**Background**

A hobby brand that sells online needs a standard-size digital position servo for radio-controlled cars, aircraft and student robots. Buyers fit it in place of a servo they already own. Most returns in this class are units with stripped drives or units that don't fit the old mount.

The maker is a plastics moulder with a small gear-cutting shop. Its finest gear cutter is module 0.3, and it places moulded holes no closer than within a 0.1 mm zone.

**Goals**

- Stall torque of 0.80 N m at 7.4 V, and 60 degrees in 0.13 s unloaded.
- A steady pull of 3 kg at the horn.
- 180 degrees of driven travel, with mechanical limits beyond it.
- No more than 2 degrees of free play at the horn.
- An owner can replace stripped gears with ordinary screwdrivers and no soldering.

**Constraints**

- Volume: 200,000 a year.
- Mount: the body passes a 41 x 20.5 mm cut-out and hangs on four screws at 49 x 10 mm, in rubber grommets with 4.4 mm necks.
- Room: at most 32 mm below the mounting face, and 21 mm above it with the horn on.
- Mass: at most 45 g.
- Output: the 25-tooth servo spline, 5.9 mm over the tips, so that existing horns fit.
- Supply: 4.8 to 8.4 V, rated 11.3 W at stall at 7.4 V. Commands are pulses or a serial bus on one signal wire.
- Lead: at least 250 mm, ending in a keyed three-way plug for 0.64 mm square pins at 2.54 mm pitch. Plugs stand side by side on a 2.54 mm grid. A 20 N tug on the lead must not harm the connections.
- Use is outdoors in dry weather, at 0 to 40 °C.
- It is posted with the horn fitted, and must survive a 1 m drop in its bag.

The designer's answer:

**What 0.80 N m in 0.13 s asks of the motor**

Sixty degrees in 0.13 s is 462 degrees a second, or 8.1 rad/s. A DC motor gives its best power at half speed and half torque, here 0.80 × 8.1 / 4 = 1.6 W at the horn. With four meshes at an assumed 90% each, the train passes 66%, so the motor must give about 2.5 W.

A bought three-pole brushed motor, 17 mm across and 18 mm long, does this. It runs at 17,200 rpm and stalls at 5.8 mN m and 1.6 A. Bridge, shunt and lead add about 0.2 ohm, which leaves 5.56 mN m at stall.

The reduction is then tightly bounded. Torque needs at least 0.80 / (0.00556 × 0.656) = 219:1. Speed allows at most 17,200 × 6 / 462 = 223:1. I take 220:1.

The 3 kg pull acts at 8.3 mm on the outermost link holes, so it needs 3 × 9.81 × 0.0083 = 0.24 N m. That is under a third of stall, where a small brushed motor can work for a while.

**Four stages folded over the motor**

Three stages would save a gear. But the last wheel has to fit between the side walls, and at module 0.6 that limits it to 27 teeth and a ratio of 2.7. Two stages would then have to make 81:1, or 9:1 each. A 9-tooth pinion at module 0.3 needs an 81-tooth wheel, over 24 mm across, in a body 20 mm wide. So there are four stages: 9:51, 10:45, 10:32 and 10:27.

Laid out in a row, their centres add up to 9 + 9.6 + 9.6 + 11.25 = 39.5 mm before any wheel's radius is added, and the cut-out is 41 mm long. I fold the train instead. Gears 1 and 3 share a pin in the middle, and gear 2 stands over the motor. Motor and output are then 20.25 mm apart.

Gear 2's pin would land on the motor's pinion, so the deck grows a hood over the pinion to carry that pin. Gear 2 has a hollow hub that covers the hood.

**Teeth that must survive a stall**

At stall the output wheel sees 0.80 / 0.0082 = 98 N. Over 4.9 mm of face at module 0.6, with a form factor near 0.5, the root carries about 67 MPa. Acetal bears roughly that when cold and less when warm, so gears 2 and 3 and the output gear are PA6 with 30% glass, which bears about 105 MPa moist at room temperature. Gear 3's pinion, ahead of the mesh loss, sees 74 MPa. Whether the nylon bears that at 60 °C has to be worked out, and the teeth widened if not.

Steel gears would end the worry. But the three compound gears fill about 1.3 cm³: just under 2 g in plastic and 10 g in steel. That would bring the servo to about 47 g, over the limit.

Gear 1 turns at 3,035 rpm against a brass pinion, which glass fibres would wear. It is unfilled PEEK, because acetal is too weak for its small teeth when warm. Its mould is heated to about 180 °C. The last three stages use a 25 degree pressure angle for thicker roots. Backlash of 0.05 to 0.06 mm is cut into the teeth, because the pin seats wander within zones of 0.1 and 0.115 mm.

**Carrying the horn's side load**

At stall a link on the innermost holes pulls with 0.80 / 0.0075 = 107 N, 7.7 mm above the upper bearing. The bearings are 11.8 mm apart, so the upper one takes about 107 × 19.5 / 11.8 = 177 N, plus some 35 N from the teeth. A 6 x 10 x 2.5 mm ball bearing carries it in the top case. Below, a bronze bush in the output gear runs on a boss of the deck.

The bearing is pressed into the case by its outer ring, and the 5.98 mm journal slips into it. The lid therefore lifts off without pulling the shaft.

**Reading and limiting the angle**

A potentiometer sits under the deck on the output axis, so play in the gears doesn't enter its reading. An acetal fork, pressed into the output gear, pinches the flats of the sensor's shaft. Each jaw is sprung 0.15 mm, which takes up play and lets the two axes differ slightly.

A tab on the output gear meets two ribs in the top case at 100 degrees each way, 10 beyond the driven range. At stall the contact carries about 0.80 / 0.0064 = 125 N.

**Three case pieces and one deck**

The middle case has the deck, with the gears above and the motor, sensor and board below. The top case carries the mounting tabs, so mounting loads and the upper bearing share one piece. The bottom cover closes the board's space. Four 2 x 30 mm screws run from the cover through the middle case and reach 6.3 mm into the top case.

The motor's 14.8 g hang on two M1.6 screws in its face. If a 1 m drop gives 500 g, they hold 0.0148 × 9.81 × 500 = 73 N.

**Board and lead**

The board is 33 x 17 x 0.8 mm and lies under the motor with 0.5 mm of air. Motor tags and sensor legs pass straight through it, so no wire enters the gear chamber. It has the controller, a gate driver with a four-transistor bridge, and a current shunt.

The lead's three cores leave through a rubber strain relief clamped at the lower seam. Its flange bears on the inside of the wall.

**What the moulds and the hob settle**

At 200,000 a year all case pieces, plastic gears, horn, coupler, plug and strain relief are injection moulded. One core forms the bearing seat and both pin sockets of the top case, and one cavity forms the pin seats and output boss of the deck, so each tool holds its own centres. Moulded bores so far come to size on ground core pins, with no reaming.

The motor pinion is turned and hobbed at module 0.3, the shop's finest. The gear pins are hardened and ground bearing steel. The bush is sintered. Motor, sensor, ball bearing, screws and contacts are bought.

**Assembly, and the owner's screwdriver**

The pins are pressed into the deck. Sensor and motor go in from below, and the board is soldered from outside. Gears 1 and 2 drop on, then the output shaft, then gear 3, all from above and in view. The top case follows with its bearing, then the strain relief, cover, screws, labels and horn.

For new gears the owner takes off the horn and four screws and lifts the top case. No solder joint is touched.

**Check against the brief**

- Stall torque: 0.80 N m calculated, with no margin. It rests on 90% a mesh, so it is to be tested, with the fuse fitted.
- Speed: not shown. The 0.128 s for 60 degrees leaves out drag, and 0.08 mN m of it at the motor uses up the margin to 0.13. Drag has to be measured; if it is higher, the motor must be faster.
- Steady 3 kg: 0.24 N m is within the motor's reach; heating is to be tested.
- Travel: met, 90 degrees each way, with stops at 100.
- Play: estimated at 1.7 degrees, to be tested, but missed at the worst. With seats at the far edges of their zones, the last mesh alone has 0.06 mm of backlash, 0.11 from the centres and 0.10 from pin and bush. That is 1.9 degrees at 8.2 mm, and the other meshes take it past 2. Less pin and bush play alone would let the teeth jam with the seats at the near edges. So the seats must be bored after moulding, within closer zones, and the backlash reduced to match.
- Gear replacement: met for the four moulded gears. The spare output gear must be supplied with its bush and fork pressed in. The brass pinion is pressed on the motor and stays there; it is stronger than the PEEK it drives.
- Cut-out, 41 x 20.5 mm: met. The body is 40.2 x 20.3 mm with its seal label, and 40.5 long at the blend under the tabs. The strain relief sticks out 5.5 mm, so that end goes in first, with the body tipped.
- Mount: met, 4.4 mm holes on 49 x 10 mm, slotted open for the grommets.
- Height: met, 28.5 of 32 mm below the mounting face and 18.2 of 21 above.
- Mass: met, 39 of 45 g.
- Spline: met, 25 teeth at 5.9 mm.
- Power: met, 11.3 W at stall.
- Supply range and commands: the board provides for both; to be tested with its firmware.
- Lead: met, over 270 mm for 250.
- Plug: pitch and key are met. The housing is 2.48 mm thick, because at the full 2.54 mm a row of plugs would have no play. This leaves 0.06 mm a plug for the mould's spread and for swelling.
- Lead tug, drop, heat and cold: to be tested. Only squeezed rubber holds the cores in the strain relief, so its grip has to be worked out against 20 N. Gear 1's small teeth carry 16.2 N at stall over 2 mm of face. With the pins at the far edges of their zones, one tooth takes this near its tip, where the form factor is about 0.43, so its root sees an estimated 16.2 / (2 × 0.35 × 0.43) = 54 MPa. Acetal at 60 °C bears about 45, so gear 1 is PEEK, which bears about 80 there and, greased, runs well on brass.

Some weak spots stay open. There is no clutch, so a crash or long stall can strip the gears, which the owner can then replace. The stop tab and ribs work at an estimated 70 to 75 MPa at stall, and need the teeth's sum at 60 °C. The ball bearing works near its static rating. The seams are not sealed, which dry weather allows. There is no fuse, so the firmware must limit the current. A stall draws 1.53 A at 7.4 V and would draw 1.74 A at 8.4 V, so I set the limit at 1.55 A, and the firmware cuts the drive back in a long stall. If it hangs in a stall, or a bridge transistor shorts, motor or lead can overheat and catch fire. Protection against this is missed. Before release the board must get a resettable fuse, tested to hold under the steady 3 kg pull and to trip before the motor overheats. Its rating has to be worked out: the pull draws about 0.5 A and a stall at 4.8 V only 1.0 A, while such a fuse trips at about twice the current that it holds, and both fall as it warms. The motor's winding must lose as much resistance as the fuse adds, or stall torque falls below 0.80 N m. The model doesn't have these changes yet: it still has the motor with its present winding and no fuse.

design.py (build123d, millimetres) builds the pieces and their assembly, and ends with product, the parts list, where each made piece names the folder of its shop programs. Its other words: bodies: what moves as one, the first standing still; joins: how the copies of a body hold; joints: a tree, each at 0 in the pose drawn; flexible: thin and springy; stops: copies that meet at the end of a range; couples: gears, screws, belts and cables; cables: drawn only; order: each copy with the way it comes from, and how far; show: about six seconds of the product at work; stands: false if it is held, hung or bolted down; mounted: what a wall, door or bench holds; part_of: the larger machine; yearly: how many are made in a year; spec: the ratings, loads, sizes and flows of such a product; drives: what moves each axis; tools: tool points with their payload; tolerances: datums, sizes and fits that matter, by piece. Part 1 of 2:

FILE: design.py
"""The case pieces share one origin, the middle of the bottom face: X runs toward the cable end, Z along the output shaft.
Gears, bush, coupler and horn are drawn about their own axes, at the height at which they sit in the case."""

from math import acos, cos, degrees, pi, prod, radians, sin, tan

from build123d import *


# ---- Case
LENGTH, WIDTH, HEIGHT = 40, 20, 38.1
CORNER = 1.2
DRAFT = 0.5
FLARE = 0.1  # the draft makes the case so much wider a side at the lower seam
LOWER_SEAM, UPPER_SEAM = 4.7, 25
SEAM_BREAK = 0.12
BLEND, SMALL_BLEND, INSIDE_R = 0.4, 0.25, 0.3
WALL, TOP_WALL = 1.3, 1.1
FIT = 0.06  # play a side at moulded rims and pilots
LEAD_IN, SMALL_LEAD_IN = 0.3, 0.2
SLIP, PRESS = 0.02, 0.04  # play and interference across the seats that ground cores mould to size
GRIP = 0.03  # how far the horn's taper is drawn into the spline
RIB = 0.9
SCREW_X, SCREW_Y = 17.6, 7.6
POST_R, TOP_POST_R = 2, 1.85
SCREW_D, SCREW_L, SCREW_HEAD, SCREW_HEAD_H = 2, 30, 3.5, 1.3
SCREW_CLEAR, SCREW_PILOT, SCREW_PILOT_TOPS = 2.2, 1.6, (32.7, 35.1)  # cored up to the roof at motor end and cable end

# ---- Bottom cover
FLOOR = 1.3
BEVEL_H, BEVEL_W, BEVEL_R = 1.4, 1.5, 0.6
HEAD_RECESS_R = 2.2
DIMPLE_D, DIMPLE_DEPTH = 2.7, 0.8
PANEL_AT, PANEL, PANEL_DEPTH = (-7.4, 6.5), (14, 2.8), 0.15  # sunk field beside one long edge
CABLE_HOOD_W = 5.4
TONGUE_W, TONGUE_H, TONGUE_SIDE, TONGUE_END = 0.5, 0.6, 29, 9  # stepped rim of the lower seam

# ---- Top case
SHOULDER_LOW, SHOULDER, SHOULDER_KNEE = 33.6, 37.5, -1.5
NOSE_X, NOSE_Z = 16.2, 35.2  # chamfer at the cable end
EDGE_R, KNEE_R = 0.6, 1.2
CEILING, PAD_CEILING, PAD_ROOM_W, PAD_ROOM_X = 36.5, 36.9, 14.8, (2, 15)
PAD_W, PAD_R, PAD_FOOT_Z = 16.8, 0.8, 34
LABEL_PAD = (-16.5, -13.9, -1.7)  # foot and top of its leaning end, and its other end
LABEL_X, LABEL_L, LABEL_W, LABEL_R, LABEL_RECESS, FILM = -7.6, 10.4, 15.4, 0.5, 0.2, 0.1
OUTPUT_PAD = (0.2, 17.6, 20)  # its inner end, then top and foot of its leaning end
PAD_NOTCH_R, PIN_CAP_R, PIN_CAP_TOP = 3.1, 2.4, 37.8
BOSS_D, BOSS_STEP_D, BOSS_STEP, BOSS_RING_D, BOSS_TOP, BOSS_HOLE = 13.6, 11, 40.1, 9.8, 40.5, 6.5
TAB_SPAN, TAB_W, TAB_LOW, TAB_TOP, TAB_R = 54.6, 18, 28.4, 30.8, 1
MOUNT_X, MOUNT_Y, MOUNT_D, MOUNT_SLOT = 49, 10, 4.4, 2.8  # standard servo mounting, for rubber grommets
TAB_RIB_SPAN, TAB_RIB_W, TAB_RIB_H, TAB_BLEND = 49.2, 1.5, 1.2, 0.6

# ---- Gear train
# Pinion teeth, wheel teeth, module, pressure angle, centre distance, the pinion's profile shift, backlash taken off pinion and wheel
STAGES = [(9, 51, 0.3, 20, 9, 0.45, (0, 0.05)),
          (10, 45, 0.35, 25, 9.6, 0.3, (0, 0.05)),
          (10, 32, 0.45, 25, 9.6, 0.4, (0.01, 0.04)),
          (10, 27, 0.6, 25, 11.25, 0.35, (0.03, 0.03))]
PINION_TOOTH, WHEEL_TOOTH = (0.9, 1.25), (1, 1.15)  # addendum and dedendum in modules: the pinions are topped for a broad tip
ROOT_ROUND = 0.25  # depth of the round root, in modules
TOOTH_LEAD_IN = 0.2
CENTRES = [stage[4] for stage in STAGES]
RATIOS = [large / small for small, large, *_ in STAGES]
OUTPUT_X = 10.25
MIDDLE_X = OUTPUT_X - CENTRES[3]
MOTOR_X = MIDDLE_X - CENTRES[0]
SHORT_PIN_X = MIDDLE_X - CENTRES[1]  # behind the motor's axis, so that gear 1 drops straight past the hood
WORKING, TRAVEL = 90, 100  # each way: what the controller uses, and to the stops

# From and to, above the bottom face; wheels that overlap keep 0.3 between them at the end of their float
PINION_Z = (22.9, 24.9)
WHEEL_1_Z, PINION_1_TOP = (23.3, 24.4), 27.2
WHEEL_2_Z, PINION_2_Z = (24.9, 26.9), (32.2, 35.7)
PINION_3_LOW, WHEEL_3_Z = 27.4, (32.7, 35.7)
WHEEL_4_Z = (27.2, 32.3)
END_PLAY = 0.2
PIN_HOLE, PIN_PLAY, PIN_PRESS = 1.5, 0.04, 0.015  # the pins run in the gears, slip into the top case and are pressed into the deck
PIN_D = PIN_HOLE - PIN_PLAY
PIN_SEAT = PIN_D - PIN_PRESS
BORE_TOLERANCE = 0.032  # of the gears' bores, each way
MIDDLE_POSITION, SEAT_POSITION = 0.1, 0.115  # zones for the axes of the long pin's seats, and of the other seats
PIN_CHAMFER, BORE_LEAD_IN, SOCKET_LEAD_IN = 0.1, 0.1, 0.15
LONG_PIN_Z, LONG_POST_TOP, LONG_BOSS_D = (22, 37.1), 23.9, 3.8
SHORT_PIN_Z, SHORT_POST_TOP, SHORT_BOSS_D = (26.1, 37.2), 29.6, 3.4
POST_D, PIN_END_ROOM = 3.1, 0.1  # the deck's posts round the pins
RECESS_1_D, COLLAR_1_D = 3.5, 2.6
HUB_2_D, HUB_2_BORE, HUB_2_TOP, NECK_2_D = 9.9, 7.7, 30.7, 5.7
DISH_3_D, DISH_3_FLOOR = 9.6, 34.1
GATE_WELL_D, GATE_1, GATE_2, GATE_4 = 2, (3.6, 0.3), (5.5, 0.6), (1.9, 0.6)  # wells that sink the gates' stubs: radius and depth
ROOM_1_D, ROOM_2_D, ROOM_4_D = 16.4, 16.8, 17.8  # the walls are scooped for the first, the second and the output wheel

# ---- Deck of the middle case
DECK, DECK_UNDER, SEAT, POT_SEAT = 23, 21.9, 21.7, 20
RIM_TOP, RIM_T, RIM_NOTCH = 26.5, 1, (6.4, 14.8)  # notches for the wheels: their width in the sides and in the end
HOOD_D, HOOD_CEILING, HOOD_TOP, HOOD_OPEN = 7, 25.4, 26.5, 1
PARTITION_T, PARTITION_LOW = 1.2, 15
STUB_D, STUB_BORE = 6.2, 3.2  # the boss that the output gear runs on
STUB_RIB_L, STUB_RIB_TOP, STUB_RIB_ANGLES = 9.8, 24.5, (-120, -60, 60, 120)
CRADLE_W, CRADLE_LOW = 7, 18
CLAMP_X, CLAMP_BOSS_D, CLAMP_LEDGE_W, CLAMP_DRAW = OUTPUT_X - 7.1, 4.2, 2, 0.1  # the boss ends short of the sensor's back, so that the screw bears on the sensor
CLAMP_SCREW_L, CLAMP_SCREW_HEAD = 6, 6
BOARD_RIB_X, BOARD_RIB_OVER, BOARD_PLAY = (2.5, 13), 0.6, 0.15

# ---- Output shaft
BUSH_BORE, BUSH_D, BUSH_Z, BUSH_PLAY = 5, 8, (25.2, 27.7), 0.08  # the play leaves the nylon boss room to swell
COUPLER_W, COUPLER_T, COUPLER_Z, COUPLER_PRESS, COUPLER_ROOM_D = 3.7, 3, (27.9, 34), 0.08, 4.8
JAW_ROOT, JAW_NIB, JAW_T, JAW_PRELOAD = 32.8, 28.4, 0.85, 0.15  # each jaw is drawn so far into the sensor's flat
OUT_HUB_D, OUT_RIM_BORE, OUT_WEB_Z, OUT_NECK_D, OUT_CORE_D, OUT_CORE_TOP = 10, 12.2, (30.3, 31.9), 6.7, 2.8, 35
STOP_R, STOP_ANGLE, STOP_TOP = (3, 7.3), 30, 35.1  # tab on the output gear, tied to its neck
STOP_RIB_R, STOP_RIB_T, STOP_LOW = (5.4, 10.4), 2.2, 33  # ribs in the top case, tied to roof and wall
BEARING_BORE, BEARING_D, BEARING_W, BEARING_Z, BEARING_RING = 6, 10, 2.5, 36.7, 0.6  # MR106
SPLINE_TEETH, SPLINE_D, SPLINE_ROOT, SPLINE_Z = 25, 5.9, 5.4, (40.6, 44.6)  # Futaba 25T spline, nominally 6
HORN_D, HORN_T, HORN_HUB_D, HORN_LOW, HORN_TURN = 21, 2, 8.8, 40.9, 18
HORN_RECESS_D, HORN_FLOOR, HORN_GROOVE, HORN_GROOVE_DEPTH, HORN_RIBS, HORN_RIB_W = 5.6, 0.8, (6.8, 8.9), 0.8, 8, 0.8
LINK_D, LINK_R, LINK_PITCH = 1.5, 7.5, 3.5
HORN_SCREW_D, HORN_SCREW_L, HORN_SCREW_HEAD, HORN_SCREW_HEAD_H = 2.6, 8, 5.2, 1.2
HORN_PILOT, HORN_PILOT_LOW, HORN_CLEAR = 2.1, 36.4, 2.8

VOLTS, STALL_AMPS, MOTOR_RPM, MOTOR_STALL = 7.4, 1.6, 17200, 0.0058  # N m at stall
STAGE_EFFICIENCY, SUPPLY_OHMS = 0.9, 0.2  # of each mesh; of bridge, shunt, lead and plug together
MOTOR_D, MOTOR_L, MOTOR_SHAFT, MOTOR_BOSS_D, MOTOR_BOSS_H = 17, 18, 1.5, 5, 1
MOTOR_REAR_D, MOTOR_REAR_H, MOTOR_TAG_Y, MOTOR_TAG = 4, 1.5, 6, (1.2, 0.3, 2)
MOTOR_SCREW_Y, MOTOR_SCREW_D, MOTOR_SCREW_L, MOTOR_SCREW_HEAD = 5.5, 1.6, 3, 3.2
ARMATURE_D, ARMATURE_Z = 12, (-12, -3.5)
PINION_BORE = 1.48
POT_W, POT_H, POT_BUSH_D, POT_BUSH_H, POT_SHAFT, POT_FLATS, POT_SHAFT_L, POT_FLATS_L = 10, 4.6, 4, 2.6, 3, 1.8, 10, 2.6
POT_PITCH, POT_LEG_Y, POT_LEG = 2.5, 4.5, (0.7, 0.3, 13.7)
BOARD_X, BOARD_W, BOARD_T, BOARD_GAP, BOARD_R = (-17.8, 15.2), 17, 0.8, 0.3, 0.5
MOTOR_GAP = 0.5  # air between the can and the board
BOARD_TOP = SEAT - MOTOR_L - MOTOR_GAP
BOARD_Z, POT_BACK = BOARD_TOP - BOARD_T, POT_SEAT - POT_H
TAG_HOLE, REAR_HOLE, LEG_HOLE = 1.4, 4.4, 1.1
LEAD_PAD_X, LEAD_PAD_PITCH = 13.3, 1.6

# ---- Lead
CORE_D = 1.2
RELIEF_L, RELIEF_NECK, RELIEF_TIP, RELIEF_FLANGE = 5.5, (5, 2.8), (4.7, 2.3), (5.8, 3.8)
RELIEF_OUTER_T = 1.1
CABLE_Z = LOWER_SEAM - RELIEF_NECK[1] / 2
RELIEF_INNER, RELIEF_INNER_T, NECK_SQUEEZE, CORE_SQUEEZE = (8.4, 3.8), 0.8, 0.4, 0.2
PLUG_L, PLUG_W, PLUG_T, PLUG_CHAMFER, PLUG_PITCH = 14, 8.2, 2.48, 0.6, 2.54  # Futaba J plug; plugs stand side by side on the receiver's 2.54 grid
PLUG_KEY = (1.2, 0.8)  # polarising rib: how far it stands out, thickness
PLUG_CELL, PLUG_FRONT, PLUG_MOUTH, PLUG_FUNNEL, PLUG_WINDOW, PLUG_WINDOW_Z = 1.52, 0.8, 0.9, 0.35, (1.2, 2.6), 6.5
CONTACT_L, CONTACT_W, CONTACT_LANCE = 11.5, 1.4, 0.5
SEAL_X, SEAL_W, SEAL_SIDE, SEAL_BOTTOM, SEAL_BEND = -7.4, 6.3, 9.8, 1, 0.3

# The coiled lead on the floor's axes: x, y, z of its middle core, and how far the ribbon is twisted from upright
COIL = [(33.1, 2.3, 9.2, 0), (37.6, 5.1, 7.8, 0), (39.7, 12.2, 9, -10), (42.1, 14.9, 12.3, 0), (43.6, 13.7, 17.6, 10), (40.4, 10.5, 21.1, 35),
        (34.6, 8.6, 19.7, 40), (27.6, 10.4, 13.3, 35), (24, 13.7, 8.2, 10), (26.7, 19, 3.7, 0), (34.2, 20, 2.1, 0), (41.1, 17.3, 3.9, 0),
        (45.7, 12.8, 8.4, 0), (43.5, 6.8, 13.1, 10), (38.5, 3.8, 16.4, 20), (33, 3.1, 17.7, 20), (26.6, 6.5, 17.2, 10), (24.8, 14.2, 13.7, 0),
        (27.2, 21.2, 9.3, 0), (32.6, 24.1, 7.3, 0), (40.1, 21.9, 7.4, 0), (45.9, 17.7, 8.2, 0), (48.2, 11.3, 9.5, 0), (44.3, 4.4, 11.5, 15),
        (39.4, 1, 13.2, 20), (33.7, -0.6, 14.8, 20), (27.5, 0.6, 15.8, 10), (23.2, 6.4, 15, 0), (22.2, 15.8, 10.1, 0), (26.8, 22.8, 5.3, 0),
        (35.1, 24.9, 3.1, 0), (43.4, 22.3, 3.4, 0), (48.3, 16.9, 4.3, 0), (47.8, 9.2, 5.3, 20), (44.2, 4.1, 5.3, 55), (39.7, 2.1, 3.6, 120),
        (35.1, 4.2, 3.4, 200)]
PLUG_AT, PLUG_WAY, PLUG_ACROSS = (33.2, 9.6, 5.8), (-0.1, 0.8, 0.55), (1, -0.4, 0.8)

AXIS_H = HORN_D / 2
HALF_L, HALF_W = LENGTH / 2 + FLARE, WIDTH / 2 + FLARE
SCREWS = [(sx * SCREW_X, sy * SCREW_Y) for sx in (-1, 1) for sy in (-1, 1)]
TOP_SOCKETS = [(SHORT_PIN_X, SHORT_BOSS_D, PINION_2_Z[1] + END_PLAY, SHORT_PIN_Z[1] + PIN_END_ROOM, SOCKET_LEAD_IN),  # x, boss, mouth, floor, lead-in
               (MIDDLE_X, LONG_BOSS_D, DISH_3_FLOOR + END_PLAY, LONG_PIN_Z[1] + PIN_END_ROOM, LEAD_IN)]
SIDES = (-1, 1)
UP = (Align.CENTER, Align.CENTER, Align.MIN)
DOWN = (Align.CENTER, Align.CENTER, Align.MAX)


def lean(height):
    """How far a drafted wall leans over that height."""
    return height * tan(radians(DRAFT))


def level(z):
    return Plane.XY.offset(z)


def drafted(plan, root, tip, angle=DRAFT):
    """A sketch extruded from one height to another, narrowing toward its tip by the draft angle."""
    solids = []
    for island in plan.faces():
        with BuildPart() as body:
            with BuildSketch(level(root)):
                add(island)
            extrude(amount=tip - root)
            walls = [face for face in body.faces() if abs(face.normal_at().Z) < 0.01]
            draft(walls, level(root), angle if tip > root else -angle)
        solids += body.solids()
    return Part(solids)


def round_tip(core, end):
    """A core with the edges of its lowest (0) or highest (-1) face rounded, so that it leaves no sharp inside corner."""
    with BuildPart() as rounded:
        add(core)
        fillet(rounded.edges().group_by(Axis.Z)[end], INSIDE_R)
    return rounded.part


def circles(body, diameter, z):
    """The round edges of that diameter at that height."""
    return [e for e in body.edges().filter_by(GeomType.CIRCLE) if abs(2 * e.radius - diameter) < 0.1 and abs(e.arc_center.Z - z) < 0.01]


def polar(radius, angle):
    return radius * cos(radians(angle)), radius * sin(radians(angle))


def turned(*outline):
    """A solid of revolution about Z through (radius, height) points."""
    with BuildPart() as body:
        with BuildSketch(Plane.XZ):
            Polygon(*outline, align=None)
        revolve(axis=Axis.Z)
    return body.part


def peg(diameter, root, tip, mouth=0.0):
    """A drafted round boss or core pin from its root to its tip; mouth flares the root, as the lead-in of a hole."""
    r, way = diameter / 2, 1 if tip > root else -1
    flare = [(r + mouth, root), (r, root + way * mouth)] if mouth else [(r, root)]
    return turned((0, root), *flare, (r - lean(abs(tip - root)), tip), (0, tip))


def socket(diameter, mouth, floor, lead_in=LEAD_IN):
    """A parallel seat with a lead-in at its mouth."""
    r, way = diameter / 2, 1 if floor > mouth else -1
    return turned((0, mouth), (r + lead_in, mouth), (r, mouth + way * lead_in), (r, floor), (0, floor))


def tooth_lead_in(stage, end, way):
    """What a chamfer takes off a pinion's teeth at their upper (1) or lower (-1) end, so that they slide into mesh."""
    tip = pinion_tip(stage)
    return turned((tip - TOOTH_LEAD_IN, end), (tip + TOOTH_LEAD_IN, end), (tip + TOOTH_LEAD_IN, end - 2 * way * TOOTH_LEAD_IN))


def corner_blocks(radius):
    """The four corners in plan, each rounded about its screw."""
    with BuildSketch() as corners:
        with GridLocations(2 * (SCREW_X + radius), 2 * (SCREW_Y + radius), 2, 2):
            RectangleRounded(4 * radius, 4 * radius, radius)
    return corners.sketch


def between_posts(length, width, post, corner=BLEND):
    """The inside of the case in plan: a rectangle less the four screw posts."""
    with BuildSketch() as room:
        Rectangle(length, width)
        add(corner_blocks(post), mode=Mode.SUBTRACT)
        fillet([v for v in room.vertices() if abs(v.X) > length / 2 - 0.01 or abs(v.Y) > width / 2 - 0.01], corner)
    return room.sketch


def case_outline(flare=0.0):
    with BuildSketch() as outline:
        RectangleRounded(LENGTH + 2 * flare, WIDTH + 2 * flare, CORNER)
    return outline.sketch


def rib(length, width, root, tip):
    with BuildSketch() as plan:
        Rectangle(length, width)
    return drafted(plan.sketch, root, tip)


def inv(angle):
    return tan(angle) - angle


def pinion_tip(stage):
    teeth, _, module, _, _, shift, _ = STAGES[stage]
    return module * (teeth / 2 + shift + PINION_TOOTH[0])


def involute(teeth, module, pressure_angle, shift, tooth, thinning, first):
    """A spur gear in plan, with a tooth at the angle first."""
    alpha = radians(pressure_angle)
    base, tip, root = module * teeth / 2 * cos(alpha), module * (teeth / 2 + shift + tooth[0]), module * (teeth / 2 + shift - tooth[1])

    def half_tooth(radius):
        return degrees((pi / 2 + 2 * shift * tan(alpha) - thinning / module) / teeth + inv(alpha) - inv(acos(min(base / radius, 1))))

    start = max(base, root + ROOT_ROUND * module)
    flank = [(r, half_tooth(r)) for r in (start, (start + tip) / 2, tip)]
    foot, pitch, edges = flank[0][1], 360 / teeth, []
    for middle in (first + k * pitch for k in range(teeth)):
        for side in SIDES:
            edges.append(Edge.make_three_point_arc(*[polar(r, middle + side * a) for r, a in flank]))
        edges.append(Edge.make_three_point_arc(*[polar(tip, middle + k * flank[-1][1]) for k in (-1, 0, 1)]))
        edges.append(Edge.make_three_point_arc(polar(start, middle + foot), polar(root, middle + pitch / 2), polar(start, middle + pitch - foot)))
    return Face(Wire(edges))


def pinion_teeth(stage, facing):
    """The pinion of a stage, with a tooth facing its wheel."""
    teeth, _, module, angle, _, shift, (backlash, _) = STAGES[stage]
    return involute(teeth, module, angle, shift, PINION_TOOTH, backlash, facing)


def wheel_teeth(stage, facing):
    """The wheel of a stage, with a gap facing its pinion; its shift makes up the centre distance."""
    small, teeth, module, angle, centres, pinion_shift, (_, backlash) = STAGES[stage]
    alpha, mean_teeth = radians(angle), (small + teeth) / 2
    running = acos(module * mean_teeth * cos(alpha) / centres)
    shift = (inv(running) - inv(alpha)) * mean_teeth / tan(alpha) - pinion_shift
    return involute(teeth, module, angle, shift, WHEEL_TOOTH, backlash, facing + 180 / teeth)


def spline(play=0.0):
    """The 25-tooth serration in plan."""
    pitch = 360 / SPLINE_TEETH
    tooth = [(SPLINE_ROOT, -0.4), (SPLINE_D, -0.12), (SPLINE_D, 0.12), (SPLINE_ROOT, 0.4)]
    return Face(Wire.make_polygon([polar(d / 2 + play, (k + a) * pitch) for k in range(SPLINE_TEETH) for d, a in tooth]))


def flatted(diameter, flats):
    """A circle with two flats, in plan."""
    with BuildSketch() as shaft:
        Circle(diameter / 2)
        Rectangle(flats, 2 * diameter, mode=Mode.INTERSECT)
    return shaft.sketch


# ---------------------------------------------------------------- Case


def make_bottom_cover():
    inside = 2 * (HALF_L - WALL), 2 * (HALF_W - WALL)
    with BuildPart() as cover:
        add(drafted(case_outline(FLARE), LOWER_SEAM, 0))
        chamfer(cover.edges().group_by(Axis.Z)[-1], SEAM_BREAK)
        # Bevels all round the bottom face
        for plane, half in ((Plane.YZ, HALF_W), (Plane.XZ, HALF_L)):
            with BuildSketch(plane):
                bevelled = Polygon((BEVEL_W - half, 0), (half - BEVEL_W, 0), (half, BEVEL_H), (half, LOWER_SEAM), (-half, LOWER_SEAM), (-half, BEVEL_H), align=None)
                fillet(bevelled.vertices().group_by(Axis.Y)[0], BEVEL_R)
            extrude(amount=LENGTH, both=True, mode=Mode.INTERSECT)
        # The hood under the strain relief fills the bevel
        with BuildSketch(Plane.XZ):
            Polygon((HALF_L - 2 * BEVEL_W, 0), (HALF_L - LEAD_IN, 0), (HALF_L - FIT, LEAD_IN), (HALF_L - FIT, BEVEL_H), (HALF_L - 2 * BEVEL_W, BEVEL_H), align=None)
        extrude(amount=CABLE_HOOD_W / 2, both=True)
        # Hollow, with a ledge that follows the bevel and the head recesses
        ledge = SCREW_HEAD_H + RIB
        add(drafted(between_posts(*inside, POST_R), LOWER_SEAM, ledge), mode=Mode.SUBTRACT)
        add(round_tip(drafted(between_posts(inside[0] - WALL / 2, inside[1] - WALL / 2, HEAD_RECESS_R + RIB), ledge, FLOOR, 5), 0), mode=Mode.SUBTRACT)
        add(peg(DIMPLE_D + 2 * RIB, FLOOR, DIMPLE_DEPTH + RIB))
        fillet(circles(cover, DIMPLE_D + 2 * RIB, FLOOR), INSIDE_R)
        add(peg(DIMPLE_D, 0, DIMPLE_DEPTH), mode=Mode.SUBTRACT)
        with Locations(PANEL_AT):
            Box(*PANEL, PANEL_DEPTH, align=UP, mode=Mode.SUBTRACT)
        # Recesses for the screw heads, and the holes
        add(drafted(corner_blocks(HEAD_RECESS_R), 0, SCREW_HEAD_H, 5), mode=Mode.SUBTRACT)
        with Locations(*SCREWS):
            add(peg(SCREW_CLEAR + FIT, LOWER_SEAM, SCREW_HEAD_H), mode=Mode.SUBTRACT)
        # Tongues of the stepped rim
        with BuildSketch(level(LOWER_SEAM)):
            with GridLocations(0, inside[1] + TONGUE_W - FIT, 1, 2):
                Rectangle(TONGUE_SIDE, TONGUE_W - FIT)
            with Locations((-(inside[0] + TONGUE_W - FIT) / 2, 0)):
                Rectangle(TONGUE_W - FIT, TONGUE_END)
        extrude(amount=TONGUE_H, taper=5)
        # Pads under the board's edges
        with Locations(*[(x, s * (BOARD_W / 2 - BOARD_RIB_OVER / 2 + 0.3)) for x in BOARD_RIB_X for s in SIDES]):
            add(rib(RIB, BOARD_RIB_OVER + 0.6, FLOOR, BOARD_Z - BOARD_PLAY))
        # Notch for the strain relief's neck, and room for its inner flange
        with Locations((HALF_L - WALL / 2, 0, CABLE_Z - RELIEF_NECK[1] / 2)):
            Box(2 * WALL, RELIEF_NECK[0], LOWER_SEAM, align=UP, mode=Mode.SUBTRACT)
        with Locations((HALF_L - WALL - FIT, 0, FLOOR)):
            Box(2 * RELIEF_INNER_T, RELIEF_INNER[0] + 4 * FIT, LOWER_SEAM, align=(Align.MAX, Align.CENTER, Align.MIN), mode=Mode.SUBTRACT)
    return cover.part


def gear_room(play=0.0, corner=BLEND):
    """The inside of the top case at the upper seam, in plan."""
    shrink = 2 * (TOP_WALL + lean(TAB_LOW - UPPER_SEAM) + play)
    return between_posts(LENGTH - shrink, WIDTH - shrink, TOP_POST_R + play, corner)


def make_middle_case():
    inside = 2 * (HALF_L - WALL), 2 * (HALF_W - WALL)
    waist = (LOWER_SEAM + UPPER_SEAM) / 2
    with BuildPart() as case:
        add(drafted(case_outline(FLARE), LOWER_SEAM, UPPER_SEAM))
        chamfer(case.edges().group_by(Axis.Z)[-1], SEAM_BREAK)
        # A tapered rim round the sunken deck centres the top case; it is notched and scooped for the first two wheels
        add(drafted(gear_room(SLIP), UPPER_SEAM, RIM_TOP, 6))
        add(drafted(gear_room(SLIP + RIM_T, SMALL_LEAD_IN), RIM_TOP, DECK), mode=Mode.SUBTRACT)
        with BuildSketch(level(UPPER_SEAM)):
            with Locations((SHORT_PIN_X, 0), (MIDDLE_X, 0)):
                Rectangle(RIM_NOTCH[0], WIDTH)
                Rectangle(WIDTH, RIM_NOTCH[1])
        extrude(amount=RIM_TOP - UPPER_SEAM, mode=Mode.SUBTRACT)
        for x, diameter, floor in ((MIDDLE_X, ROOM_1_D, DECK), (SHORT_PIN_X, ROOM_2_D, WHEEL_1_Z[1])):
            with Locations((x, 0)):
                add(peg(diameter, UPPER_SEAM, floor), mode=Mode.SUBTRACT)
        add(round_tip(drafted(between_posts(*inside, POST_R), LOWER_SEAM, DECK_UNDER), -1), mode=Mode.SUBTRACT)
        # Rebates for the cover's tongues
        with BuildSketch(level(LOWER_SEAM)):
            Rectangle(TONGUE_SIDE + 4 * FIT, inside[1] + 2 * TONGUE_W)
            with Locations((-inside[0] / 2, 0)):
                Rectangle(2 * TONGUE_W, TONGUE_END + 4 * FIT)
        extrude(amount=TONGUE_H + 2 * FIT, taper=3, mode=Mode.SUBTRACT)
        # Under the deck: the motor's seat and the partition
        with BuildSketch(level(SEAT)):
            with Locations((MOTOR_X, 0)):
                Circle(MOTOR_BOSS_D / 2 + WALL)
                with GridLocations(0, 2 * MOTOR_SCREW_Y, 1, 2):
                    Circle(MOTOR_SCREW_HEAD / 2 + RIB + 2 * FIT)
            with Locations((MIDDLE_X, 0)):
                Circle(POST_D / 2)
        extrude(amount=DECK_UNDER - SEAT)
        with Locations((MOTOR_X + MOTOR_D / 2 + 2 * FIT + PARTITION_T / 2, 0)):
            add(rib(PARTITION_T, inside[1] + WALL / 2, DECK_UNDER, PARTITION_LOW))
        # The sensor is piloted by its bush and clocked between a rib and the flat of a boss, whose screw clamps its edge on a ledge
        with Locations((CLAMP_X, 0)):
            add(peg(CLAMP_BOSS_D, DECK_UNDER, POT_BACK + CLAMP_DRAW))
        with Locations((OUTPUT_X, 0)):
            add(rib(POT_W + 2 * FIT + 2 * lean(POT_H), POT_W, POT_BACK, POT_SEAT), mode=Mode.SUBTRACT)
            add(peg(POT_BUSH_D + 2 * WALL, DECK_UNDER, POT_SEAT))
        with Locations(((CLAMP_X + OUTPUT_X) / 2, 0)):
            add(rib(OUTPUT_X - CLAMP_X, CLAMP_LEDGE_W, DECK_UNDER, POT_SEAT))
        with Locations((OUTPUT_X + (POT_W + RIB) / 2 + FIT, 0)):
            add(rib(RIB, CRADLE_W, DECK_UNDER, CRADLE_LOW))
        with Locations((CLAMP_X, 0)):
            add(peg(SCREW_PILOT + FIT, POT_BACK + CLAMP_DRAW, DECK - RIB, SMALL_LEAD_IN), mode=Mode.SUBTRACT)
        # Ribs end in feet below the seam, which seat the board clear of the motor
        foot_top = LOWER_SEAM + TONGUE_H + END_PLAY
        with Locations(*[(x, s * (BOARD_W / 2 - BOARD_RIB_OVER / 2)) for x in BOARD_RIB_X for s in SIDES]):
            add(rib(WALL, BOARD_RIB_OVER + RIB, DECK_UNDER, foot_top))
            add(rib(RIB, RIB, foot_top, BOARD_TOP))
        # The hood over the pinion is open toward gear 1 and carries the short pin
        with Locations((SHORT_PIN_X, 0)):
            add(peg(HOOD_D, DECK, HOOD_TOP))
        with Locations((MOTOR_X + HOOD_OPEN, 0, DECK)):
            Box(HOOD_D, HOOD_D, HOOD_TOP - DECK, align=(Align.MIN, Align.CENTER, Align.MIN), mode=Mode.SUBTRACT)
        with Locations((MOTOR_X, 0)):
            add(peg(MOTOR_BOSS_D + SLIP, DECK, HOOD_CEILING), mode=Mode.SUBTRACT)
            add(socket(MOTOR_BOSS_D + SLIP, SEAT, DECK, SMALL_LEAD_IN), mode=Mode.SUBTRACT)
            with GridLocations(0, 2 * MOTOR_SCREW_Y, 1, 2):
                add(peg(MOTOR_SCREW_D + 4 * FIT, SEAT, DECK), mode=Mode.SUBTRACT)
        # Posts into which the pins are pressed home
        for x, root, mouth, floor in ((SHORT_PIN_X, HOOD_TOP, SHORT_POST_TOP, SHORT_PIN_Z[0]), (MIDDLE_X, DECK, LONG_POST_TOP, LONG_PIN_Z[0])):
            with Locations((x, 0)):
                add(peg(POST_D, root, mouth))
                add(socket(PIN_SEAT, mouth, floor, SOCKET_LEAD_IN), mode=Mode.SUBTRACT)
        # The ribbed boss that the output gear runs on
        journal, shoulder, top = (BUSH_BORE - BUSH_PLAY) / 2, BUSH_Z[0] - END_PLAY, BUSH_Z[1] - LEAD_IN
        with BuildSketch(level(DECK)):
            with Locations((OUTPUT_X, 0)):
                for angle in STUB_RIB_ANGLES:
                    Rectangle(STUB_RIB_L, RIB, rotation=angle, align=(Align.MIN, Align.CENTER))
        extrude(amount=STUB_RIB_TOP - DECK)
        with Locations((OUTPUT_X, 0)):
            add(peg(STUB_D, DECK, shoulder, SMALL_BLEND))
            add(turned((0, shoulder), (journal, shoulder), (journal, top - LEAD_IN), (journal - LEAD_IN, top), (0, top)))
            add(peg(STUB_BORE + 2 * FIT, DECK_UNDER, top), mode=Mode.SUBTRACT)
            add(socket(POT_BUSH_D + SLIP, POT_SEAT, POT_SEAT + POT_BUSH_H + END_PLAY), mode=Mode.SUBTRACT)
        # The screw holes are cored from both ends
        with Locations(*SCREWS):
            for mouth in (LOWER_SEAM, UPPER_SEAM):
                add(peg(SCREW_CLEAR + 2 * lean(waist - LOWER_SEAM), mouth, waist), mode=Mode.SUBTRACT)
    return case.part


def roof_line(inset=0.0):
    """The top case from the side, less its pads; with an inset, the room under that roof."""
    slope, nose = (SHOULDER - SHOULDER_LOW) / (SHOULDER_KNEE + LENGTH / 2), (SHOULDER - NOSE_Z) / (LENGTH / 2 - NOSE_X)
    end = LENGTH / 2 + 1
    with BuildSketch() as side:
        Polygon((-end, UPPER_SEAM), (end, UPPER_SEAM), (end, NOSE_Z - nose - inset), (NOSE_X - inset / 2, SHOULDER - inset),
                (SHOULDER_KNEE, SHOULDER - inset), (-end, SHOULDER_LOW - slope - inset), align=None)
    return side.sketch


def pad(foot, top, radius=PAD_R, width=PAD_W, low=PAD_FOOT_Z, high=HEIGHT):
    """A raised pad with leaning ends: foot and top are each from and to along X."""
    with BuildPart() as body:
        for z, (start, end), wide in ((low, foot, width + 0.3), (high, top, width)):
            with BuildSketch(level(z)):
                with Locations(((start + end) / 2, 0)):
                    RectangleRounded(end - start, wide, radius)
        loft(ruled=True)
    return body.part


def pad_foot(case):
    """The edges along which the pad added last meets the roof."""
    return [e for e in case.edges(Select.NEW) if e.bounding_box().max.Z < SHOULDER + 0.01 and e.bounding_box().size.Z < max(e.bounding_box().size.X, e.bounding_box().size.Y)]


def top_room():
    """All that the gears take up in the top case."""
    with BuildPart() as room:
        add(drafted(gear_room(), UPPER_SEAM, CEILING))
        with BuildSketch(Plane.XZ):
            add(roof_line(SHOULDER - CEILING))
        extrude(amount=WIDTH, both=True, mode=Mode.INTERSECT)
        fillet([e for e in room.edges() if e.bounding_box().min.Z > TAB_TOP and e.bounding_box().size.Y < WIDTH - 3 * TOP_WALL], INSIDE_R)
        add(pad((LABEL_PAD[0] + 1, 0), (LABEL_PAD[1] - 0.2, 0), BLEND, PAD_ROOM_W, PAD_FOOT_Z - 1, CEILING))
        # The end walls are scooped for the wheels' teeth
        for x, diameter, wheel in ((SHORT_PIN_X, ROOM_2_D, WHEEL_2_Z), (OUTPUT_X, ROOM_4_D, WHEEL_4_Z)):
            with Locations((x, 0)):
                add(peg(diameter, UPPER_SEAM, wheel[1] + 3 * END_PLAY))
        # The output pad is cored out round the bearing's seat
        with BuildSketch(level(CEILING)):
            with Locations((sum(PAD_ROOM_X) / 2, 0)):
                RectangleRounded(PAD_ROOM_X[1] - PAD_ROOM_X[0], PAD_ROOM_W, PAD_R)
            with Locations((OUTPUT_X, 0)):
                Circle(BEARING_D / 2 + TOP_WALL, mode=Mode.SUBTRACT)
        extrude(amount=PAD_CEILING - CEILING, taper=5)
    return room.part


def mounting_tabs():
    """Both tabs with their ribs and slotted holes, blended into the end walls."""
    with BuildPart() as tabs:
        with BuildSketch(level(TAB_LOW)):
            RectangleRounded(TAB_SPAN, TAB_W, TAB_R)
        extrude(amount=TAB_TOP - TAB_LOW, taper=DRAFT)
        with BuildSketch(level(TAB_LOW)):
            with GridLocations(MOUNT_X, MOUNT_Y, 2, 2):
                Circle(MOUNT_D / 2)
            with GridLocations(TAB_SPAN, MOUNT_Y, 2, 2):
                Rectangle(TAB_SPAN - MOUNT_X, MOUNT_SLOT)
        extrude(amount=TAB_TOP - TAB_LOW, mode=Mode.SUBTRACT)
        fillet([e for e in tabs.edges().filter_by(Axis.Z, tolerance=1) if abs(e.center().X) > TAB_SPAN / 2 - 0.1 and abs(e.center().Y) < TAB_W / 2 - 1.5], SMALL_BLEND)
        with BuildSketch(level(TAB_TOP)):
            SlotOverall(TAB_RIB_SPAN, TAB_RIB_W)
        extrude(amount=TAB_RIB_H, taper=5)
        fillet(tabs.edges().group_by(Axis.Z)[-1], SMALL_BLEND)
        fillet([e for e in tabs.edges() if abs(e.center().Z - TAB_TOP) < 0.01 and abs(e.center().Y) < TAB_RIB_W and abs(e.center().X) < TAB_SPAN / 2 - 1], TAB_BLEND)
        for z, rise in ((TAB_TOP, TAB_BLEND), (TAB_LOW, -SMALL_BLEND)):
            toe = LENGTH / 2 - lean(abs(z + rise - TAB_LOW)) + abs(rise)
            with BuildSketch(Plane.XZ):
                with Locations((0, z + rise / 2)):
                    Rectangle(2 * toe, abs(rise))
                with Locations(*[(s * toe, z + rise) for s in SIDES]):
                    Circle(abs(rise), mode=Mode.SUBTRACT)
            extrude(amount=TAB_W / 2 - 0.1, both=True)
    return tabs.part


def make_top_case():
    with BuildPart() as case:
        add(drafted(case_outline(), TAB_LOW, HEIGHT))
        with BuildSketch(Plane.XZ) as roof:
            add(roof_line())
            fillet(roof.vertices().group_by(Axis.Y)[-1], KNEE_R)
        extrude(amount=WIDTH, both=True, mode=Mode.INTERSECT)
        fillet([e for e in case.edges() if e.bounding_box().min.Z > TAB_TOP and e.bounding_box().size.Y < WIDTH - 1], EDGE_R)
        add(drafted(case_outline(), TAB_LOW, UPPER_SEAM))
        # Label pad, output pad with its notch, and the cap over the long pin
        with BuildPart() as label_pad:
            add(pad((LABEL_PAD[0], LABEL_PAD[2] + 0.3), LABEL_PAD[1:]))
            fillet(label_pad.edges().group_by(Axis.Z)[-1], SMALL_BLEND)
        fillet(pad_foot(case), SMALL_BLEND)
        with BuildPart() as output_pad:
            add(pad((OUTPUT_PAD[0] - 0.3, OUTPUT_PAD[2] - 0.3), OUTPUT_PAD[:2]))
            with Locations((MIDDLE_X, 0)):
                add(peg(2 * PAD_NOTCH_R, HEIGHT, PAD_FOOT_Z), mode=Mode.SUBTRACT)
            fillet([e for e in output_pad.edges(Select.LAST) if e.bounding_box().size.Z > 1], BLEND)
            fillet(output_pad.edges().group_by(Axis.Z)[-1], SMALL_BLEND)
        fillet(pad_foot(case), SMALL_BLEND)
        with Locations((MIDDLE_X, 0)):
            add(turned((0, CEILING), (PIN_CAP_R, CEILING), (PIN_CAP_R, SHOULDER), (PIN_CAP_R - LEAD_IN, PIN_CAP_TOP), (0, PIN_CAP_TOP)))
        with Locations((LABEL_X, 0, HEIGHT)):
            Box(LABEL_L + 0.2, LABEL_W + 0.2, LABEL_RECESS, align=DOWN, mode=Mode.SUBTRACT)
        # The cone that houses the ball bearing, with a raised ring round the shaft
        with Locations((OUTPUT_X, 0)):
            add(turned((0, HEIGHT), (BOSS_D / 2, HEIGHT), (BOSS_STEP_D / 2, BOSS_STEP), (0, BOSS_STEP)))
            add(peg(BOSS_RING_D, BOSS_STEP, BOSS_TOP))
        fillet(circles(case, BOSS_RING_D, BOSS_TOP) + circles(case, BOSS_STEP_D, BOSS_STEP) + circles(case, BOSS_D, HEIGHT), SMALL_BLEND)
        add(mounting_tabs())
        add(top_room(), mode=Mode.SUBTRACT)
        # Two ribs stop the output gear's tab
        with BuildSketch(level(STOP_LOW)):
            with Locations((OUTPUT_X, 0)):
                with PolarLocations(STOP_RIB_R[0], 1, TRAVEL + STOP_ANGLE / 2):
                    Rectangle(STOP_RIB_R[1] - STOP_RIB_R[0], STOP_RIB_T, align=(Align.MIN, Align.MIN))
            mirror(about=Plane.XZ)
        extrude(amount=PAD_CEILING - STOP_LOW)
        # Sockets for the pins, the bearing's seat and the screws' pilot holes
        for x, boss, mouth, floor, lead_in in TOP_SOCKETS:
            with Locations((x, 0)):
                add(peg(boss, CEILING, mouth))
                add(socket(PIN_HOLE, mouth, floor, lead_in), mode=Mode.SUBTRACT)
        with Locations((OUTPUT_X, 0)):
            add(socket(BEARING_D - PRESS, CEILING, BEARING_Z + BEARING_W), mode=Mode.SUBTRACT)
            add(peg(BEARING_D - 2 * BEARING_RING, BEARING_Z, BEARING_Z + BEARING_W + LEAD_IN), mode=Mode.SUBTRACT)
            add(peg(BOSS_HOLE, BEARING_Z, BOSS_TOP), mode=Mode.SUBTRACT)
        for end, top in zip(SIDES, SCREW_PILOT_TOPS):
            with Locations(*[(end * SCREW_X, s * SCREW_Y) for s in SIDES]):
                add(peg(SCREW_PILOT + FIT, UPPER_SEAM, top, LEAD_IN), mode=Mode.SUBTRACT)
    return case.part


# ---------------------------------------------------------------- Gears


def make_pinion():
    with BuildPart() as pinion:
        with BuildSketch(level(PINION_Z[0])):
            add(pinion_teeth(0, 0))
            Circle(PINION_BORE / 2, mode=Mode.SUBTRACT)
        extrude(amount=PINION_Z[1] - PINION_Z[0])
        add(tooth_lead_in(0, PINION_Z[1], 1), mode=Mode.SUBTRACT)
    return pinion.part


def make_first_gear():
    top = PINION_3_LOW - SLIP
    with BuildPart() as gear:
        with BuildSketch(level(WHEEL_1_Z[0])):
            add(wheel_teeth(0, 180))
        extrude(amount=WHEEL_1_Z[1] - WHEEL_1_Z[0])
        with BuildSketch(level(WHEEL_1_Z[1])):
            add(pinion_teeth(1, 180))
        extrude(amount=PINION_1_TOP - WHEEL_1_Z[1])
        add(tooth_lead_in(1, PINION_1_TOP, 1), mode=Mode.SUBTRACT)
        # Gear 3 runs on the collar; the recess lets the deck's post reach up the pin
        add(peg(COLLAR_1_D, PINION_1_TOP, top))
        add(peg(RECESS_1_D, WHEEL_1_Z[0], LONG_POST_TOP), mode=Mode.SUBTRACT)
        add(socket(PIN_HOLE, LONG_POST_TOP, top, BORE_LEAD_IN), mode=Mode.SUBTRACT)
        with Locations((GATE_1[0], 0)):
            add(peg(GATE_WELL_D, WHEEL_1_Z[0], WHEEL_1_Z[0] + GATE_1[1]), mode=Mode.SUBTRACT)
    return gear.part


def make_second_gear():
    with BuildPart() as gear:
        with BuildSketch(level(WHEEL_2_Z[0])):
            add(wheel_teeth(1, 0))
        extrude(amount=WHEEL_2_Z[1] - WHEEL_2_Z[0])
        # Hollow hub over the hood, and a neck that backs the pinion's teeth
        add(peg(HUB_2_D, WHEEL_2_Z[1], HUB_2_TOP))
        add(peg(NECK_2_D + 2 * FIT, HUB_2_TOP, PINION_2_Z[0]))
        fillet(circles(gear, HUB_2_D, HUB_2_TOP) + circles(gear, HUB_2_D, WHEEL_2_Z[1]) + circles(gear, NECK_2_D + 2 * FIT, HUB_2_TOP), BLEND)
        with BuildSketch(level(PINION_2_Z[0])):
            add(pinion_teeth(2, 0))
        extrude(amount=PINION_2_Z[1] - PINION_2_Z[0])
        add(tooth_lead_in(2, PINION_2_Z[1], 1), mode=Mode.SUBTRACT)
        add(round_tip(peg(HUB_2_BORE, WHEEL_2_Z[0], SHORT_POST_TOP, LEAD_IN), -1), mode=Mode.SUBTRACT)
        add(socket(PIN_HOLE, SHORT_POST_TOP, PINION_2_Z[1], SMALL_LEAD_IN), mode=Mode.SUBTRACT)
        with Locations((GATE_2[0], 0)):
            add(peg(GATE_WELL_D, WHEEL_2_Z[0], WHEEL_2_Z[0] + GATE_2[1]), mode=Mode.SUBTRACT)
    return gear.part


def make_third_gear():
    with BuildPart() as gear:
        with BuildSketch(level(PINION_3_LOW)):
            add(pinion_teeth(3, 0))
        extrude(amount=WHEEL_3_Z[0] - PINION_3_LOW)
        add(tooth_lead_in(3, PINION_3_LOW, -1), mode=Mode.SUBTRACT)
        with BuildSketch(level(WHEEL_3_Z[0])):
            add(wheel_teeth(2, 180))
        extrude(amount=WHEEL_3_Z[1] - WHEEL_3_Z[0])
        add(round_tip(peg(DISH_3_D, WHEEL_3_Z[1], DISH_3_FLOOR, LEAD_IN), 0), mode=Mode.SUBTRACT)
        add(socket(PIN_HOLE, PINION_3_LOW, DISH_3_FLOOR, SMALL_LEAD_IN), mode=Mode.SUBTRACT)
    return gear.part


def make_output_gear():
    with BuildPart() as gear:
        with BuildSketch(level(WHEEL_4_Z[0])):
            add(wheel_teeth(3, 180))
        extrude(amount=WHEEL_4_Z[1] - WHEEL_4_Z[0])
        # Web between rim and hub
        add(peg(OUT_RIM_BORE, WHEEL_4_Z[0], OUT_WEB_Z[0]), mode=Mode.SUBTRACT)
        add(peg(OUT_RIM_BORE, WHEEL_4_Z[1], OUT_WEB_Z[1]), mode=Mode.SUBTRACT)
        add(peg(OUT_HUB_D, OUT_WEB_Z[0], BUSH_Z[0]))
        # Neck, journal that slips into the ball bearing, and spline
        add(peg(OUT_NECK_D, OUT_WEB_Z[1], BEARING_Z))
        for diameter, z in ((OUT_RIM_BORE, OUT_WEB_Z[0]), (OUT_HUB_D, OUT_WEB_Z[0]), (OUT_NECK_D, OUT_WEB_Z[1])):
            fillet(circles(gear, diameter, z), INSIDE_R)
        journal = (BEARING_BORE - SLIP) / 2
        add(turned((0, BEARING_Z), (journal, BEARING_Z), (journal, BEARING_Z + BEARING_W + END_PLAY), (SPLINE_D / 2 + SLIP / 2, SPLINE_Z[0]), (0, SPLINE_Z[0])))
        with BuildSketch(level(SPLINE_Z[0])):
            add(spline())
        extrude(amount=SPLINE_Z[1] - SPLINE_Z[0])
        add(turned((SPLINE_ROOT / 2 - 0.1, SPLINE_Z[1]), (BEARING_BORE / 2, SPLINE_Z[1] - 0.4), (BEARING_BORE / 2, SPLINE_Z[1])), mode=Mode.SUBTRACT)
        # Stop tab
        with BuildSketch(Plane.XZ.rotated((0, 0, -STOP_ANGLE / 2))):
            Polygon((STOP_R[0], OUT_WEB_Z[1]), (STOP_R[1], OUT_WEB_Z[1]), (STOP_R[1], STOP_TOP), (STOP_R[0], STOP_TOP), align=None)
        revolve(axis=Axis.Z, revolution_arc=STOP_ANGLE)
        # From below: seat of the bush, room for the coupler's jaws, flats for its head, and a core in the neck
        add(socket(BUSH_D - PRESS, *BUSH_Z, SMALL_LEAD_IN), mode=Mode.SUBTRACT)
        add(peg(COUPLER_ROOM_D + 2 * lean(JAW_ROOT - BUSH_Z[1]), BUSH_Z[1], JAW_ROOT, LEAD_IN), mode=Mode.SUBTRACT)
        with BuildSketch(level(JAW_ROOT)):
            add(flatted(COUPLER_ROOM_D, COUPLER_W - COUPLER_PRESS))
        extrude(amount=COUPLER_Z[1] - JAW_ROOT, mode=Mode.SUBTRACT)
        add(round_tip(peg(OUT_CORE_D, COUPLER_Z[1], OUT_CORE_TOP), -1), mode=Mode.SUBTRACT)
        add(peg(HORN_PILOT + FIT, SPLINE_Z[1], HORN_PILOT_LOW, LEAD_IN), mode=Mode.SUBTRACT)
        # A notch in the spline's end sinks the gate's stub under the horn's seat
        with Locations((GATE_4[0], 0)):
            add(round_tip(rib(2 * GATE_4[0], GATE_WELL_D, SPLINE_Z[1], SPLINE_Z[1] - GATE_4[1]), 0), mode=Mode.SUBTRACT)
    return gear.part


def make_coupler():
    """A spring fork whose head is pressed into the output gear. Its jaws pinch the sensor's flats, and bend or slide if the two axes differ."""
    side, nib = COUPLER_W / 2, POT_FLATS / 2 - JAW_PRELOAD
    tip, top = COUPLER_Z
    with BuildPart() as coupler:
        with BuildSketch(Plane.XZ) as fork:
            Polygon((0, JAW_ROOT), (0, top), (side - LEAD_IN, top), (side, top - LEAD_IN), (side, JAW_ROOT), (nib + JAW_T, JAW_NIB), (nib + JAW_T, tip),
                    (nib + LEAD_IN, tip), (nib, JAW_NIB), (side - JAW_T, JAW_ROOT), align=None)
            mirror(about=Plane.YZ)
            fillet([v for v in fork.vertices() if abs(v.Y - JAW_ROOT) < 0.01 and 0 < abs(v.X) < side - JAW_T / 2], INSIDE_R)
        extrude(amount=COUPLER_T / 2, both=True)
    return coupler.part


def make_bush():
    with BuildPart() as bush:
        with BuildSketch(level(BUSH_Z[0])):
            Circle(BUSH_D / 2)
            Circle(BUSH_BORE / 2, mode=Mode.SUBTRACT)
        extrude(amount=BUSH_Z[1] - BUSH_Z[0])
    return bush.part


def gear_pin(length):
    with BuildPart() as pin:
        Cylinder(PIN_D / 2, length, align=UP)
        chamfer(pin.edges().filter_by(GeomType.CIRCLE), PIN_CHAMFER)
    return pin.part


def make_long_pin():
    return gear_pin(LONG_PIN_Z[1] - LONG_PIN_Z[0])


def make_short_pin():
    return gear_pin(SHORT_PIN_Z[1] - SHORT_PIN_Z[0])

def make_horn():
    low, top = SPLINE_Z[1], SPLINE_Z[1] + HORN_T
    with BuildPart() as horn:
        add(peg(HORN_D, low, top))
        add(peg(HORN_HUB_D, low, HORN_LOW))
        fillet(circles(horn, HORN_HUB_D, low), 2 * BLEND)
        fillet(horn.edges().group_by(Axis.Z)[-1], 0.15)
        # Ring groove with its ribs, round the recess for the screw's head
        with BuildSketch(level(top)):
            Circle(HORN_GROOVE[1] / 2)
            Circle(HORN_GROOVE[0] / 2, mode=Mode.SUBTRACT)
        extrude(amount=-HORN_GROOVE_DEPTH, mode=Mode.SUBTRACT)
        with BuildSketch(level(top - HORN_GROOVE_DEPTH)):
            with PolarLocations(sum(HORN_GROOVE) / 4, HORN_RIBS, HORN_TURN):
                Rectangle((HORN_GROOVE[1] - HORN_GROOVE[0]) / 2 + 0.2, HORN_RIB_W)
        extrude(amount=HORN_GROOVE_DEPTH - LEAD_IN)
        add(peg(HORN_RECESS_D, top, low + HORN_FLOOR), mode=Mode.SUBTRACT)
        add(peg(HORN_CLEAR, low + HORN_FLOOR, low), mode=Mode.SUBTRACT)
        # The serration tapers, so that the screw draws it tight
        for z, play in ((HORN_LOW, FIT), (low, -GRIP)):
            with BuildSketch(level(z)):
                add(spline(play))
        loft(ruled=True, mode=Mode.SUBTRACT)
        add(turned((0, HORN_LOW), (SPLINE_D / 2 + SMALL_LEAD_IN, HORN_LOW), (SPLINE_ROOT / 2 - 0.1, HORN_LOW + 0.5), (0, HORN_LOW + 0.5)), mode=Mode.SUBTRACT)
        # Four rows of three link holes
        with BuildSketch(level(low)):
            with PolarLocations(LINK_R, 4, HORN_TURN):
                with GridLocations(0, LINK_PITCH, 1, 3):
                    Circle(LINK_D / 2)
        extrude(amount=HORN_T, mode=Mode.SUBTRACT)
    return horn.part


# ---------------------------------------------------------------- Board, lead and labels


def make_board():
    with BuildPart() as board:
        with BuildSketch():
            with Locations((sum(BOARD_X) / 2, 0)):
                RectangleRounded(BOARD_X[1] - BOARD_X[0], BOARD_W, BOARD_R)
            add(corner_blocks(POST_R + BOARD_GAP), mode=Mode.SUBTRACT)
            with Locations((MOTOR_X, 0)):
                Circle(REAR_HOLE / 2, mode=Mode.SUBTRACT)
                with GridLocations(0, 2 * MOTOR_TAG_Y, 1, 2):
                    Circle(TAG_HOLE / 2, mode=Mode.SUBTRACT)
            with Locations((OUTPUT_X, POT_LEG_Y)):
                with GridLocations(POT_PITCH, 0, 3, 1):
                    Circle(LEG_HOLE / 2, mode=Mode.SUBTRACT)
        extrude(amount=BOARD_T)
    return board.part


def relief_bore(start, end):
    """The way of the three cores through the strain relief, which grips them."""
    with BuildPart() as bore:
        with BuildSketch(Plane.YZ.offset(start)):
            SlotOverall(3 * CORE_D - CORE_SQUEEZE, CORE_D - CORE_SQUEEZE)
        extrude(amount=end - start)
    return bore.part


def make_strain_relief():
    """X = 0 is the outside of the case, and the lead runs along X."""
    inner, neck = -WALL - FIT, (RELIEF_NECK[0], RELIEF_NECK[1] + NECK_SQUEEZE)  # the cover squeezes the neck
    with BuildPart() as relief:
        for start, length, size in ((inner - RELIEF_INNER_T, RELIEF_INNER_T, RELIEF_INNER), (inner, -inner, neck), (0, RELIEF_OUTER_T, RELIEF_FLANGE)):
            with BuildSketch(Plane.YZ.offset(start)):
                RectangleRounded(*size, 0.5)
            extrude(amount=length)
        fillet(relief.faces().sort_by(Axis.X)[-1].edges(), LEAD_IN)
        for x, size in ((RELIEF_OUTER_T, RELIEF_NECK), (RELIEF_L, RELIEF_TIP)):
            with BuildSketch(Plane.YZ.offset(x)):
                RectangleRounded(*size, 0.5)
        loft(ruled=True)
        add(relief_bore(inner - RELIEF_INNER_T, RELIEF_L), mode=Mode.SUBTRACT)
    return relief.part


def plug_cells(rear=0.0):
    """The three cells of the plug with their mouths, from that far behind its rear face."""
    with BuildPart() as cells:
        mouth = PLUG_CELL + 2 * lean(PLUG_L - PLUG_FRONT + rear)
        with GridLocations(PLUG_PITCH, 0, 3, 1):
            add(rib(mouth, mouth, -rear, PLUG_L - PLUG_FRONT))
            Box(PLUG_MOUTH, PLUG_MOUTH, PLUG_L - PLUG_FUNNEL, align=UP)
    return cells.part


def plug_funnels(front=0.0):
    """The funnels that lead the receiver's pins into the mouths, from that far before the front face."""
    with BuildPart() as funnels:
        with BuildSketch(level(PLUG_L)) as mouths:
            with GridLocations(PLUG_PITCH, 0, 3, 1):
                Rectangle(PLUG_MOUTH + 2 * PLUG_FUNNEL, PLUG_MOUTH + 2 * PLUG_FUNNEL)
        extrude(amount=-PLUG_FUNNEL, taper=45)
        if front:
            extrude(mouths.sketch, amount=front)
    return funnels.part


def make_plug_housing():
    """The wires enter at Z = 0; the polarising rib is on the signal side, +X."""
    x, y, c = PLUG_W / 2, PLUG_T / 2, PLUG_CHAMFER
    with BuildPart() as plug:
        with BuildSketch():
            Polygon((c - x, -y), (x - c, -y), (x, c - y), (x, y - PLUG_KEY[1]), (x + PLUG_KEY[0], y - PLUG_KEY[1]), (x + PLUG_KEY[0], y), (-x, y), (-x, c - y), align=None)
        extrude(amount=PLUG_L)
        add(plug_cells(), mode=Mode.SUBTRACT)
        add(plug_funnels(), mode=Mode.SUBTRACT)
        # Windows in which the contacts' lances catch
        with Locations((0, y, PLUG_WINDOW_Z)):
            with GridLocations(PLUG_PITCH, 0, 3, 1):
                Box(PLUG_WINDOW[0], PLUG_T, PLUG_WINDOW[1], align=UP, mode=Mode.SUBTRACT)
    return plug.part


def make_top_label():
    with BuildPart() as label:
        with BuildSketch():
            RectangleRounded(LABEL_L, LABEL_W, LABEL_R)
        extrude(amount=FILM)
    return label.part


# The seal's sticky side, from the side of the case over the lower seam and the bevel to the bottom face
SEAL_PATH = [(-HALF_W, SEAL_SIDE), (-HALF_W, BEVEL_H), (BEVEL_W - HALF_W, 0), (SEAL_BOTTOM, 0)]


def make_seal_label():
    with BuildPart() as seal:
        with BuildSketch(Plane.YZ):
            with BuildLine():
                FilletPolyline(*SEAL_PATH, radius=SEAL_BEND)
                offset(amount=FILM, side=Side.RIGHT)
            make_face()
        extrude(amount=SEAL_W / 2, both=True)
    return seal.part


# ---------------------------------------------------------------- Bought parts


def cross_head_screw(diameter, length, head, head_height, pointed=True):
    with BuildPart() as screw:
        Cylinder(head / 2, head_height, align=UP)
        fillet(screw.edges().group_by(Axis.Z)[-1], 0.6 * head_height)
        Cylinder(diameter / 2, length, align=DOWN)
        chamfer(screw.edges().group_by(Axis.Z)[0], diameter * (0.25 if pointed else 0.12))
        for plane in (Plane.XZ, Plane.YZ):
            with BuildSketch(plane):
                Polygon((-0.29 * head, head_height), (-0.08 * head, 0.2 * head_height), (0.08 * head, 0.2 * head_height), (0.29 * head, head_height), align=None)
            extrude(amount=0.07 * head, both=True, mode=Mode.SUBTRACT)
    return screw.part


def make_case_screw():
    return cross_head_screw(SCREW_D, SCREW_L, SCREW_HEAD, SCREW_HEAD_H)


def make_horn_screw():
    return cross_head_screw(HORN_SCREW_D, HORN_SCREW_L, HORN_SCREW_HEAD, HORN_SCREW_HEAD_H)


def make_sensor_screw():
    return cross_head_screw(SCREW_D, CLAMP_SCREW_L, CLAMP_SCREW_HEAD, SCREW_HEAD_H)


def make_motor_screw():
    return cross_head_screw(MOTOR_SCREW_D, MOTOR_SCREW_L, MOTOR_SCREW_HEAD, 1.3, pointed=False)


def make_motor():
    """Can with magnets and end cap; its face is Z = 0."""
    with BuildPart() as motor:
        Cylinder(MOTOR_D / 2, MOTOR_L, align=DOWN)
        fillet(motor.edges().group_by(Axis.Z)[-1], 0.8)
        Cylinder(MOTOR_BOSS_D / 2, MOTOR_BOSS_H, align=UP)
        chamfer(motor.edges().group_by(Axis.Z)[-1], LEAD_IN)
        with Locations((0, 0, -MOTOR_L)):
            Cylinder(MOTOR_REAR_D / 2, MOTOR_REAR_H, align=DOWN)
            with GridLocations(0, 2 * MOTOR_TAG_Y, 1, 2):
                Box(*MOTOR_TAG, align=DOWN)
        with GridLocations(0, 2 * MOTOR_SCREW_Y, 1, 2):
            Cylinder(MOTOR_SCREW_D / 2, 2.6, align=DOWN, mode=Mode.SUBTRACT)
        bore, gap = MOTOR_SHAFT / 2 + SLIP, ARMATURE_D / 2 + 0.2
        add(turned((0, -MOTOR_L), (bore, -MOTOR_L), (bore, 2 - MOTOR_L), (gap, 2 - MOTOR_L), (gap, ARMATURE_Z[1] + 0.4), (bore, ARMATURE_Z[1] + 0.4),
                   (bore, MOTOR_BOSS_H), (0, MOTOR_BOSS_H)), mode=Mode.SUBTRACT)
    return motor.part
